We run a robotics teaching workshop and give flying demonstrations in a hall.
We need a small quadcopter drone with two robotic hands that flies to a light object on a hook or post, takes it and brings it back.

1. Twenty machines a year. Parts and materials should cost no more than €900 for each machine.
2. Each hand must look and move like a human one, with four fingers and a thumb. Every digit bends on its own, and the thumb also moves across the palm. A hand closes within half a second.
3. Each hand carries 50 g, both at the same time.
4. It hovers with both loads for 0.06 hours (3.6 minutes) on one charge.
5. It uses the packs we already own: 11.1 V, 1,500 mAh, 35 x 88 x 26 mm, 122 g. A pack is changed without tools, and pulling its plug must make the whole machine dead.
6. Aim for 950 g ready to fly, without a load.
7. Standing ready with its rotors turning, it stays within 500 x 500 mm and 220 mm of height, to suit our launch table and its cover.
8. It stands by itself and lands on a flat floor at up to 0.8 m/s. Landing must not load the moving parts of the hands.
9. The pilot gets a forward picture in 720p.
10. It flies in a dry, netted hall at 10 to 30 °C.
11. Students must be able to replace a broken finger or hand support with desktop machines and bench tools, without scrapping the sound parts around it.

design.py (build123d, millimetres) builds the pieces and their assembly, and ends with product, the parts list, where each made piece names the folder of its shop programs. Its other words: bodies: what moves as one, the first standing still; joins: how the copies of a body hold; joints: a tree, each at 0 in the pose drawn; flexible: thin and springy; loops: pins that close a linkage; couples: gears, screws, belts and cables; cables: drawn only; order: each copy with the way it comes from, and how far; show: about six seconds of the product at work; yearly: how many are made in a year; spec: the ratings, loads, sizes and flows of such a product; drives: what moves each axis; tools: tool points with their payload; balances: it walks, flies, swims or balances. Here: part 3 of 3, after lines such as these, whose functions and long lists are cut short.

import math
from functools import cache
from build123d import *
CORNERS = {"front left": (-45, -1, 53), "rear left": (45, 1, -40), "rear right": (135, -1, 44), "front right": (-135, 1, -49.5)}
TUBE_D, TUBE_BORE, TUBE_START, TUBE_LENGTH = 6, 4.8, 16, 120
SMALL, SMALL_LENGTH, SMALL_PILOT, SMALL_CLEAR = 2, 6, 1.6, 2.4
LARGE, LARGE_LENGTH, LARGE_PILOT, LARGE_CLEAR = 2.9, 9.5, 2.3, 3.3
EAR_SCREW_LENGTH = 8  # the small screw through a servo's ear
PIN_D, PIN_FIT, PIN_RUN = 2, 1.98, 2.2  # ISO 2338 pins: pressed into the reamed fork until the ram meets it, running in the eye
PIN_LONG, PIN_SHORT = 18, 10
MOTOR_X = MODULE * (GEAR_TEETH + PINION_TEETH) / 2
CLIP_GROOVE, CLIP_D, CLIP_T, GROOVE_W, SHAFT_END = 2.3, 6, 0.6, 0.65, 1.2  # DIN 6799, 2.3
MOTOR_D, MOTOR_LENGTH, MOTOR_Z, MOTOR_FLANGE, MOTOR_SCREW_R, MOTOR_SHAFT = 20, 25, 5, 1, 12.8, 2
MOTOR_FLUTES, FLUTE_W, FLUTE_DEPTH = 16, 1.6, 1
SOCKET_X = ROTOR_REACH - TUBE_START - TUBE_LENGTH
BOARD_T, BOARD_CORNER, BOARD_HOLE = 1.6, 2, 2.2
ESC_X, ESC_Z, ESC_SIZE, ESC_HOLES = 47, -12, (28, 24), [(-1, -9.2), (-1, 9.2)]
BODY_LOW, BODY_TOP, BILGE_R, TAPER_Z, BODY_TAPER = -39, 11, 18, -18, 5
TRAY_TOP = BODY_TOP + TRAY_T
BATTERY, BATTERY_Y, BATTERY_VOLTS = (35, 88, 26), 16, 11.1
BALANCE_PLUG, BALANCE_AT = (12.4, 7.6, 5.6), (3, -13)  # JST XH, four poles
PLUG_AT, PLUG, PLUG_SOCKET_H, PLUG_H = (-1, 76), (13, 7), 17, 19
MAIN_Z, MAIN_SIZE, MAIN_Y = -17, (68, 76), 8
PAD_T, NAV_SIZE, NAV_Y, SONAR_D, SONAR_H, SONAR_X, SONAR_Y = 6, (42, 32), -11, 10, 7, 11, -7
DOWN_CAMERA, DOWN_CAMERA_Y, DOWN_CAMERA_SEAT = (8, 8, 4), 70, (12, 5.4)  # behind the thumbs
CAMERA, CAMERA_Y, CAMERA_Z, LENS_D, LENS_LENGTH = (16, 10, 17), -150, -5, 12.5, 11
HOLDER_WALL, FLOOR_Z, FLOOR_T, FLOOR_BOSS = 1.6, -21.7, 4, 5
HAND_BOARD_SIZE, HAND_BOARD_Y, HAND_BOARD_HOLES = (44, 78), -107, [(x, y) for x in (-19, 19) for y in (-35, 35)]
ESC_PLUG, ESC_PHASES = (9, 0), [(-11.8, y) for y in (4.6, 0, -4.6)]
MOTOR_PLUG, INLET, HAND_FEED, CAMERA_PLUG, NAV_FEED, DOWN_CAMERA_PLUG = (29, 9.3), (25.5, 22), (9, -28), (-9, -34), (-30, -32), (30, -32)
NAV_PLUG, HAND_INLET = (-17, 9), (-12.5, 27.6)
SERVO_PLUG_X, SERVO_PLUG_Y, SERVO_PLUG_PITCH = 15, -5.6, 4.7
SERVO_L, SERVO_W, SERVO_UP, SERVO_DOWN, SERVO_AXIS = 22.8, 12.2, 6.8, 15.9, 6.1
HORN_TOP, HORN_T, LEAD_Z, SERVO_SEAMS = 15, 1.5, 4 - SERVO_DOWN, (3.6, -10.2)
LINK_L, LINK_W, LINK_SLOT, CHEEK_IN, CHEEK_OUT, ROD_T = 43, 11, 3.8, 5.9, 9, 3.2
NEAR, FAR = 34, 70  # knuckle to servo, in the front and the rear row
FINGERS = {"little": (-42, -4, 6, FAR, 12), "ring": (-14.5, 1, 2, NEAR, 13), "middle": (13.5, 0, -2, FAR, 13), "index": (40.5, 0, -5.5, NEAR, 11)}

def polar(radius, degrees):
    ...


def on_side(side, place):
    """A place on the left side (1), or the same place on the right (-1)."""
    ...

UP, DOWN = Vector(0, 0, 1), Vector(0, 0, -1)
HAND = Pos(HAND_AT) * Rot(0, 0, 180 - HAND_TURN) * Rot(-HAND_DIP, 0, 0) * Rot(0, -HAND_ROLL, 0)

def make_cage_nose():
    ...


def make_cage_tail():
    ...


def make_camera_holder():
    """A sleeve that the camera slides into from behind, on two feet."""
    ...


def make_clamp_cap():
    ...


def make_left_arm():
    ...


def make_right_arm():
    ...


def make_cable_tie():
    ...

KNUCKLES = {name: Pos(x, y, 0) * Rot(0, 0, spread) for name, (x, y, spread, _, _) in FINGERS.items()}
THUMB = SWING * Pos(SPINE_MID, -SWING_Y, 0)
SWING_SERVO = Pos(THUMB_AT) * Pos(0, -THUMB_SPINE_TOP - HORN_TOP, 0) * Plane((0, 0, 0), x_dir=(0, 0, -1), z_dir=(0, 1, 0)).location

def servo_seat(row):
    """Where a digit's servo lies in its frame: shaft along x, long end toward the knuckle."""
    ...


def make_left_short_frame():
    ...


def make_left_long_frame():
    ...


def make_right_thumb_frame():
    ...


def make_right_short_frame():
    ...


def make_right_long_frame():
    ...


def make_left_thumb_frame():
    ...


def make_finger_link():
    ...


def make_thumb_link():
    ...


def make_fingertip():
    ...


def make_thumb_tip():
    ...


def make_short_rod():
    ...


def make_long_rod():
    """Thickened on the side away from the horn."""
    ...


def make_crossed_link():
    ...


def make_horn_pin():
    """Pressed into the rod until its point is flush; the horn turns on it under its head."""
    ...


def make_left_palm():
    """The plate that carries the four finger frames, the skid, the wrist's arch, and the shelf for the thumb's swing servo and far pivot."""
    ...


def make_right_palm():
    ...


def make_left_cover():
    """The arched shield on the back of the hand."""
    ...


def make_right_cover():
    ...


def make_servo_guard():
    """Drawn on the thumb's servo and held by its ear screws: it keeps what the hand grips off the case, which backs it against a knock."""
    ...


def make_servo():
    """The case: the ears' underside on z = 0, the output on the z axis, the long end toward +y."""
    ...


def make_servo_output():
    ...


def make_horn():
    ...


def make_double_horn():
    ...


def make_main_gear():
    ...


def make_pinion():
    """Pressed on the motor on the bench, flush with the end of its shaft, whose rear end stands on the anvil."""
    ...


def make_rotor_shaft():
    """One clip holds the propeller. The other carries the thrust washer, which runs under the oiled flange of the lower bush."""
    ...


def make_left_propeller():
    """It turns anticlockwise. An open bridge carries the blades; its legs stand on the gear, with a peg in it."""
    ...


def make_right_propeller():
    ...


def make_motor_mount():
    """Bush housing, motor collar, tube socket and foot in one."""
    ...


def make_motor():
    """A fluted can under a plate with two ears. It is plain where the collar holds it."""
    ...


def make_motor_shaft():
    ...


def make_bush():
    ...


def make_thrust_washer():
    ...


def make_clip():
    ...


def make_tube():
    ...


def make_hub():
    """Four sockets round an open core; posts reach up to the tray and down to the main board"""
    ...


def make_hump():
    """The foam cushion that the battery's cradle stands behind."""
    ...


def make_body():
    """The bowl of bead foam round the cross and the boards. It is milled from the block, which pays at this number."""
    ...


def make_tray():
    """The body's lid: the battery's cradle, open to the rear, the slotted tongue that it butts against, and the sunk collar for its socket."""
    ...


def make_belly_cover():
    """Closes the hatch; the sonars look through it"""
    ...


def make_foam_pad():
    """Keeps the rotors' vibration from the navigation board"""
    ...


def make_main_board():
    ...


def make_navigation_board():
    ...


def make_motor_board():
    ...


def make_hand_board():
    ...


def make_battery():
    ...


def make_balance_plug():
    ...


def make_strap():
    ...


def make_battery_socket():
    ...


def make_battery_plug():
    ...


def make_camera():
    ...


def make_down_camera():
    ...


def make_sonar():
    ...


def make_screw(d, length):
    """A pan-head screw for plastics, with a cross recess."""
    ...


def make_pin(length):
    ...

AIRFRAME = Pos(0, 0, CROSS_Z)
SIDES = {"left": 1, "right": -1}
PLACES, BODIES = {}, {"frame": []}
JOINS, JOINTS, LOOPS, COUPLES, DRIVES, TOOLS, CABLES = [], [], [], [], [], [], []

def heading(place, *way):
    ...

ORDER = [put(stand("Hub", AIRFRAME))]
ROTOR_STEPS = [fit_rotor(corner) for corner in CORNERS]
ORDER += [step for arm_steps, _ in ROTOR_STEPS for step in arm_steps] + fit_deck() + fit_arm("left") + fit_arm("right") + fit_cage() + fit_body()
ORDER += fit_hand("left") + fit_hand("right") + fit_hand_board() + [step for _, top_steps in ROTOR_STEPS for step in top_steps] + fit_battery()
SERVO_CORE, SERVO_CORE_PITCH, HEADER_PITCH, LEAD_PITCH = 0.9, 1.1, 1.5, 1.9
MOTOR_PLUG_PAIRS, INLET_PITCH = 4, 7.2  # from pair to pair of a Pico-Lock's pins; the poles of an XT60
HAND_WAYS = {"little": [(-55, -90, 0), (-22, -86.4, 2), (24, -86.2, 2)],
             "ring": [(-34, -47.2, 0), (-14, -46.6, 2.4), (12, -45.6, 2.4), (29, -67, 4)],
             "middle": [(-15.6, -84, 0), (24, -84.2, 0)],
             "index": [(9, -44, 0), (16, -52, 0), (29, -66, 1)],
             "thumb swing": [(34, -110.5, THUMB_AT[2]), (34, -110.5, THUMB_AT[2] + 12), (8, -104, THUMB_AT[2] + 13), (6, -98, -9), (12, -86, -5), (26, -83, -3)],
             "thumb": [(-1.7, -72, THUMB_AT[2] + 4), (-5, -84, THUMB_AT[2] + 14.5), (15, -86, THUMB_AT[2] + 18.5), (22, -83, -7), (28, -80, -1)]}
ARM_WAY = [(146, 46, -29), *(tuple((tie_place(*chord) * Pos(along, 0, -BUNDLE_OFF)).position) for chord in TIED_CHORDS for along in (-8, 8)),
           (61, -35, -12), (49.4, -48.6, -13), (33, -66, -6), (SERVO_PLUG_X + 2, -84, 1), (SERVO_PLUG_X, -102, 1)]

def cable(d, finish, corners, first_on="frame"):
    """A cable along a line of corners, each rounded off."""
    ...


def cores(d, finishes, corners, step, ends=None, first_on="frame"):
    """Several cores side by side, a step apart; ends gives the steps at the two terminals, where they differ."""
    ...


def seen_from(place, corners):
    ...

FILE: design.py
def servo_leads(side):
    way = SIDES[side]
    exit_at = Pos(0, -SERVO_AXIS, LEAD_Z)
    starts = {finger: KNUCKLES[finger] * servo_seat(row[3]) * exit_at for finger, row in FINGERS.items()}
    starts.update({"thumb swing": SWING_SERVO * exit_at, "thumb": THUMB * on_side(-1, servo_seat(NEAR) * exit_at)})
    trunk = [Vector(corner) for corner in ARM_WAY]
    for k, (name, corners) in enumerate(HAND_WAYS.items()):
        beside = [corner + (after - before).cross(UP).normalized() * (k % 2 - 0.5) * LEAD_PITCH + UP * (k // 2 - 1) * LEAD_PITCH
                  for before, corner, after in zip(trunk[:1] + trunk, trunk, trunk[1:] + trunk[-1:])]
        plug = Vector(SERVO_PLUG_X, HAND_BOARD_Y + SERVO_PLUG_Y - k * SERVO_PLUG_PITCH, FLOOR_Z)
        line = [*seen_from(HAND, [starts[name].position, *corners]), *beside, Vector(beside[-1].X, plug.Y, beside[-1].Z), plug]
        step, at_servo = Vector(way * 0.8, 0, 0.45), Vector(heading(on_side(way, HAND * starts[name]), 1, 0, 0)) * SERVO_CORE_PITCH
        cores(SERVO_CORE, ["black rubber", "#3a1410 rubber", "black rubber"], seen_from(AIRFRAME, [(way * p.X, p.Y, p.Z) for p in line]), step,
              (at_servo * math.copysign(1, at_servo.dot(step)), Vector(way * HEADER_PITCH, 0, 0)), f"{side} thumb swing" if name == "thumb" else "frame")


def motor_cables(mount_at):
    """From the main board's edge into the hub's core, through the tube, down out of the mount's beam, along the motor board's back and round into its plug."""
    parts_z, plug_x, way_x, back_z = ESC_Z - BOARD_T, ESC_X + ESC_PLUG[0] + 4, SOCKET_X - 5.7, ESC_Z + 2
    sx, sy = (math.copysign(1, v) for v in (mount_at.position.X, mount_at.position.Y))
    inside = [(MOTOR_PLUG[0] + 4, MOTOR_PLUG[1], MAIN_Z + 1), (43.5, MOTOR_PLUG[1], MAIN_Z + 1), (43.5, MOTOR_PLUG[1], -3.6), (24, MOTOR_PLUG[1], -10.6), (5, 5, -10.6), (5, 5, 0)]
    outside = [(way_x, 0, 0), (way_x, 0, back_z), (plug_x - 6, 0, back_z), (plug_x + 2, 0, -4.8), (plug_x + 10, 0, -4.8), (plug_x + 10, 0, parts_z - 1.2), (plug_x, 0, parts_z - 1.2)]
    way = seen_from(AIRFRAME, [(sx * x, sy * y, z) for x, y, z in inside]) + seen_from(mount_at, outside)
    beside = Vector(heading(mount_at, 0, 1, 0))
    beside *= math.copysign(1, beside.Y * sy)
    steps = [*(Vector(0, sy * apart, 0) for apart in (MOTOR_PLUG_PAIRS, 3, 2, 1.5)), *(beside * apart for apart in (*[1.5] * 6, 2, 3, MOTOR_PLUG_PAIRS))]
    for k in (-1, 0, 1):
        cable(1.3, "black rubber", [corner + step * k for corner, step in zip(way, steps)])
    for k, (x, y) in zip((1, 0, -1), ESC_PHASES):
        at_can = Vector(MOTOR_X, 0, MOTOR_Z - MOTOR_LENGTH + 1) + polar(MOTOR_D / 2, k * 360 / MOTOR_FLUTES)
        cable(1.4, "black rubber", seen_from(mount_at, [at_can, (ESC_X + x, y, at_can.Z), (ESC_X + x, y, parts_z)]))


def body_cables():
    (x, y), plug_top, socket_low = PLUG_AT, TRAY_TOP + PLUG_H, TRAY_TOP - PLUG_SOCKET_H
    battery_end, inlet_y, inlet_z, main_plugs = BATTERY_Y + BATTERY[1] / 2, MAIN_Y + INLET[1] + 2, MAIN_Z + 4, MAIN_Z + 1.5
    for pole, finish, lane in ((-2.5, "red rubber", 1), (2.5, "black rubber", -1)):
        cable(2.2, finish, seen_from(AIRFRAME, [(4.8 * pole, battery_end, 20), (4.8 * pole, y + 18, 20), (x + pole, y + 18, plug_top + 9), (x + pole, y, plug_top + 9), (x + pole, y, plug_top)]))
        inlet_x = INLET[0] + lane * INLET_PITCH / 2
        cable(2.2, finish, seen_from(AIRFRAME, [(x + pole, y, socket_low), (x + pole, y, inlet_z - 2 - 2 * lane), (inlet_x, inlet_y + 30 + 2 * lane, inlet_z), (inlet_x, inlet_y, inlet_z)]))
    (x, y), z = BALANCE_AT, TRAY_TOP + BATTERY[2] + BALANCE_PLUG[2] / 2
    way = [(x, y + BALANCE_PLUG[1] / 2, z), (x, y + 20, z - 0.6), (x, battery_end + 6, z - 0.6), (x, battery_end + 6, z - 9), (x, battery_end, z - 9)]
    cores(0.9, ["black rubber"] * 4, seen_from(AIRFRAME, way), Vector(1.1, 0, 0), (Vector(2.5, 0, 0), Vector(1.1, 0, 0)))
    (x, y), inlet_y = HAND_FEED, HAND_BOARD_Y + HAND_INLET[1]
    way = [(x, y + MAIN_Y - 3, main_plugs), (x, -43, main_plugs), (0, -54, -9), (-6, -65, -9), (HAND_INLET[0], inlet_y, 7), (HAND_INLET[0], inlet_y, FLOOR_Z)]
    cores(1.4, ["black rubber"] * 3, seen_from(AIRFRAME, way), Vector(2, 0, 0))
    (x, y), camera_back = CAMERA_PLUG, CAMERA_Y + CAMERA[1] / 2
    way = [(x, y + MAIN_Y, main_plugs), (x, -43, main_plugs), (-2, -53, -12.4), (5, -66, -11), (5, -82, 0), (0, -112, 0), (0, -130, CAMERA_Z), (0, camera_back, CAMERA_Z)]
    cores(0.8, ["black rubber"] * 4, seen_from(AIRFRAME, way), Vector(1, 0, 0))
    (x, y), nav_plug = NAV_FEED, BODY_LOW + PAD_T + BOARD_T + 1.5
    way = [(x, y + MAIN_Y, main_plugs), (-40, y + MAIN_Y, main_plugs), (-40, y + MAIN_Y + 4, -25), (-36, NAV_Y + NAV_PLUG[1], -25), (-28, NAV_Y + NAV_PLUG[1], nav_plug), (NAV_PLUG[0], NAV_Y + NAV_PLUG[1], nav_plug)]
    cores(0.6, ["red plastic", "black plastic", *["white plastic"] * 5], seen_from(AIRFRAME, way), Vector(0.6, -0.8, 0), (Vector(0, -1, 0), Vector(0, -1, 0)))
    x, y = DOWN_CAMERA_PLUG
    way = [(x, y + MAIN_Y, main_plugs), (40, y + MAIN_Y, main_plugs), (40, y + MAIN_Y + 4, -25), (26, 58, -26), (0, DOWN_CAMERA_Y, -26), (0, DOWN_CAMERA_Y, BODY_LOW + DOWN_CAMERA_SEAT[1])]
    cores(0.6, ["red plastic", "black plastic", *["white plastic"] * 4], seen_from(AIRFRAME, way), Vector(0.6, 0.6, 0), (Vector(0, 1, 0), Vector(0.6, 0.6, 0)))


body_cables()
for place in PLACES["Motor mount"]:
    motor_cables(place)
for side in SIDES:
    servo_leads(side)


def copies(piece, shape):
    return [place * shape for place in PLACES[piece]]


if __name__ == "__main__":
    assembly = Compound(children=[
        *copies("Cage nose", make_cage_nose()),  # Cage nose
        *copies("Cage tail", make_cage_tail()),  # Cage tail
        *copies("Camera holder", make_camera_holder()),  # Camera holder
        *copies("Left arm", make_left_arm()),  # Left arm
        *copies("Right arm", make_right_arm()),  # Right arm
        *copies("Clamp cap", make_clamp_cap()),  # Clamp cap
        *copies("Left palm", make_left_palm()),  # Left palm
        *copies("Right palm", make_right_palm()),  # Right palm
        *copies("Left cover", make_left_cover()),  # Left cover
        *copies("Right cover", make_right_cover()),  # Right cover
        *copies("Left short frame", make_left_short_frame()),  # Left short frame
        *copies("Right short frame", make_right_short_frame()),  # Right short frame
        *copies("Left long frame", make_left_long_frame()),  # Left long frame
        *copies("Right long frame", make_right_long_frame()),  # Right long frame
        *copies("Left thumb frame", make_left_thumb_frame()),  # Left thumb frame
        *copies("Right thumb frame", make_right_thumb_frame()),  # Right thumb frame
        *copies("Finger link", make_finger_link()),  # Finger link
        *copies("Thumb link", make_thumb_link()),  # Thumb link
        *copies("Fingertip", make_fingertip()),  # Fingertip
        *copies("Thumb tip", make_thumb_tip()),  # Thumb tip
        *copies("Short rod", make_short_rod()),  # Short rod
        *copies("Long rod", make_long_rod()),  # Long rod
        *copies("Crossed link", make_crossed_link()),  # Crossed link
        *copies("Servo guard", make_servo_guard()),  # Servo guard
        *copies("Hub", make_hub()),  # Hub
        *copies("Motor mount", make_motor_mount()),  # Motor mount
        *copies("Left propeller", make_left_propeller()),  # Left propeller
        *copies("Right propeller", make_right_propeller()),  # Right propeller
        *copies("Body", make_body()),  # Body
        *copies("Hump", make_hump()),  # Hump
        *copies("Tray", make_tray()),  # Tray
        *copies("Belly cover", make_belly_cover()),  # Belly cover
        *copies("Main gear", make_main_gear()),  # Main gear
        *copies("Pinion", make_pinion()),  # Pinion
        *copies("Rotor shaft", make_rotor_shaft()),  # Rotor shaft
        *copies("Horn pin", make_horn_pin()),  # Horn pin
        *copies("Foam pad", make_foam_pad()),  # Foam pad
        *copies("Main board", make_main_board()),  # Main board
        *copies("Navigation board", make_navigation_board()),  # Navigation board
        *copies("Motor board", make_motor_board()),  # Motor board
        *copies("Hand board", make_hand_board()),  # Hand board
        *copies("Motor", make_motor()),  # Motor
        *copies("Motor shaft", make_motor_shaft()),  # Motor shaft
        *copies("Bush", make_bush()),  # Bush
        *copies("Thrust washer", make_thrust_washer()),  # Thrust washer
        *copies("Clip", make_clip()),  # Clip
        *copies("Servo", make_servo()),  # Servo
        *copies("Servo output", make_servo_output()),  # Servo output
        *copies("Battery", make_battery()),  # Battery
        *copies("Balance plug", make_balance_plug()),  # Balance plug
        *copies("Strap", make_strap()),  # Strap
        *copies("Cable tie", make_cable_tie()),  # Cable tie
        *copies("Battery socket", make_battery_socket()),  # Battery socket
        *copies("Battery plug", make_battery_plug()),  # Battery plug
        *copies("Camera", make_camera()),  # Camera
        *copies("Down camera", make_down_camera()),  # Down camera
        *copies("Sonar", make_sonar()),  # Sonar
        *copies("Cross tube", make_tube()),  # Cross tube
        *copies("Servo horn", make_horn()),  # Servo horn
        *copies("Servo double horn", make_double_horn()),  # Servo double horn
        *copies("Long pin", make_pin(PIN_LONG)),  # Long pin
        *copies("Short pin", make_pin(PIN_SHORT)),  # Short pin
        *copies("Small screw", make_screw(SMALL, SMALL_LENGTH)),  # Small screw
        *copies("Ear screw", make_screw(SMALL, EAR_SCREW_LENGTH)),  # Ear screw
        *copies("Thumb screw", make_screw(SMALL, 2 * CHEEK_OUT)),  # Thumb screw
        *copies("Large screw", make_screw(LARGE, LARGE_LENGTH)),  # Large screw
    ])


def made(material, finish, *names):
    return {name: {"folder": name.lower().replace(" ", "_"), "material": material, "finish": finish} for name in names}


def handed(*names):
    return [f"{side} {name}" for name in names for side in ("Left", "Right")]


def grasp(fingers, thumbs, swing):
    return {**{f"{side} {finger}": fingers for side in SIDES for finger in FINGERS}, **{f"{side} thumb": thumbs for side in SIDES}, **{f"{side} thumb swing": swing for side in SIDES}}


def spin(turns):
    return {f"{corner} rotor": 360 * turns for corner in CORNERS}


SERVO = "9 g servo 22.8 x 12.2 x 22.7, 5 V, 0.18 N m at stall, with horns and a 400 mm lead with a keyed JST ZH plug"
PACK = "lithium polymer battery pack 3S 11.1 V 1500 mAh 30 C, with protection board and thermistor"
PROPELLER = "moulded spare propeller 200 for a geared rotor, {}, balanced, 10000 rpm"
# In a loaded hover a front one takes 58 W and loses 8.1 W. The wash takes 0.125 W/K from its open, fluted can, which is at about 80 C when the battery is empty
MOTOR = "brushless inner-rotor motor 20 x 25, 11.1 V 60 W, 8000 KV, 0.09 ohm, fluted can, shaft 2 with knurled end"
product = {
    "name": "Quadcopter with two robotic hands",
    "yearly": 20,
    "pieces": {
        **made("PETG", "#17171a plastic", "Cage nose", "Cage tail", "Camera holder", "Clamp cap", "Finger link", "Thumb link", "Fingertip", "Thumb tip", "Short rod", "Long rod", "Crossed link", "Servo guard",
               *handed("arm", "palm", "cover", "short frame", "long frame", "thumb frame")),
        **made("PA12", "#1c1c1c plastic", "Hub", "Motor mount", "Tray", "Belly cover"),
        **made("foam", "black foam", "Body", "Hump"),
        **made("acetal (POM)", "black plastic", "Main gear"),
        **made("brass C360", "brass", "Pinion"),
        **made("stainless steel 303", "stainless steel", "Rotor shaft", "Horn pin"),
        **made("foam", "dark grey foam", "Foam pad"),
        **made("FR4", "black plastic", "Main board", "Navigation board", "Motor board", "Hand board"),
        "Left propeller": {"bought": PROPELLER.format("anticlockwise"), "material": "pa6, carbon-filled", "finish": "#2e2d2c plastic", "grams": 4.8},
        "Right propeller": {"bought": PROPELLER.format("clockwise"), "material": "pa6, carbon-filled", "finish": "#2e2d2c plastic", "grams": 4.8},
        "Cross tube": {"bought": f"carbon fibre tube {TUBE_D} x {TUBE_BORE} x {TUBE_LENGTH}, cut to length with notched ends", "material": "carbon fibre epoxy", "finish": "black plastic", "grams": 2},
        "Motor": {"bought": MOTOR, "material": "aluminium, steel and copper", "finish": "black anodised aluminium", "grams": 31},
        "Motor shaft": {"bought": MOTOR, "material": "steel", "finish": "steel", "grams": 0.8},
        "Bush": {"bought": "flanged sintered bush 3 x 6 x 4, flange 9 x 1.5", "material": "sintered bronze SINT-A50, oil-soaked", "finish": "bronze", "grams": 0.91},
        "Thrust washer": {"bought": "shim ring 3 x 6 x 0.5, steel, DIN 988", "material": "spring steel", "finish": "steel", "grams": 0.08},
        "Clip": {"bought": f"DIN6799 {CLIP_GROOVE}"},
        "Servo": {"bought": SERVO, "material": "pa6, glass-filled", "finish": "#1f35c8 plastic", "grams": 8.3},
        "Servo output": {"bought": SERVO, "material": "pom", "finish": "white plastic", "grams": 0.3},
        "Servo horn": {"bought": SERVO, "material": "pom", "finish": "white plastic", "grams": 0.4},
        "Servo double horn": {"bought": SERVO, "material": "pom", "finish": "white plastic", "grams": 0.5},
        "Battery": {"bought": PACK, "material": "lithium polymer", "finish": "black plastic", "grams": 121.5},
        "Balance plug": {"bought": "JST XH plug, four poles, as it comes on the leads that balance the cells", "material": "pa6", "finish": "white plastic", "grams": 0.5},
        "Strap": {"bought": "hook-and-loop strap 16 x 200", "material": "fabric", "finish": "black fabric", "flexible": True, "grams": 2},
        "Cable tie": {"bought": "nylon tie 2.5 x 100, cut off at its head", "material": "pa6", "finish": "black plastic", "flexible": True, "grams": 0.15},

        "Battery socket": {"bought": "two-pole battery socket, keyed, 40 A", "material": "pa6", "finish": "white plastic", "grams": 1.5},
        "Battery plug": {"bought": "two-pole battery plug, keyed, 40 A", "material": "pa6", "finish": "white plastic", "grams": 2.5},
        "Camera": {"bought": "USB camera module 720p with H.264 encoder, 92 degree lens, 3.3 V 0.8 W", "material": "pc", "finish": "black plastic", "grams": 6},
        "Down camera": {"bought": "camera module QVGA 8 x 8, 3.3 V 0.1 W", "material": "pc", "finish": "black plastic", "grams": 0.5},
        "Sonar": {"bought": "ultrasonic transducer 40 kHz, 10 x 7", "material": "aluminium", "finish": "aluminium", "grams": 0.7},
        "Long pin": {"bought": f"ISO2338 {PIN_D}x{PIN_LONG}"},
        "Short pin": {"bought": f"ISO2338 {PIN_D}x{PIN_SHORT}"},
        "Small screw": {"bought": f"TAPPING {SMALL}x{SMALL_LENGTH}"},
        "Ear screw": {"bought": f"TAPPING {SMALL}x{EAR_SCREW_LENGTH}"},
        "Thumb screw": {"bought": f"TAPPING {SMALL}x{2 * CHEEK_OUT}"},
        "Large screw": {"bought": f"TAPPING {LARGE}x{LARGE_LENGTH}"},
    },
    "bodies": BODIES,
    "joins": JOINS,
    "joints": JOINTS,
    "loops": LOOPS,
    "couples": COUPLES,
    "drives": DRIVES,
    "tools": TOOLS,
    "balances": True,
    "cables": CABLES,
    "order": ORDER,
    "show": [{"move": {**spin(2), **grasp(0, -4, 0)}, "seconds": 1.2, "steady": True}, {"move": {**spin(5), **grasp(10, 10, 22)}, "seconds": 1.2, "steady": True},
             {"move": {**spin(9), **grasp(39, 40, 22)}, "seconds": 1.8, "steady": True}, {"move": {**spin(13), **grasp(0, 0, 0)}, "seconds": 1.8, "steady": True}],
    "spec": {"grams": 950, "volts": BATTERY_VOLTS, "run_hours": 0.06},
}
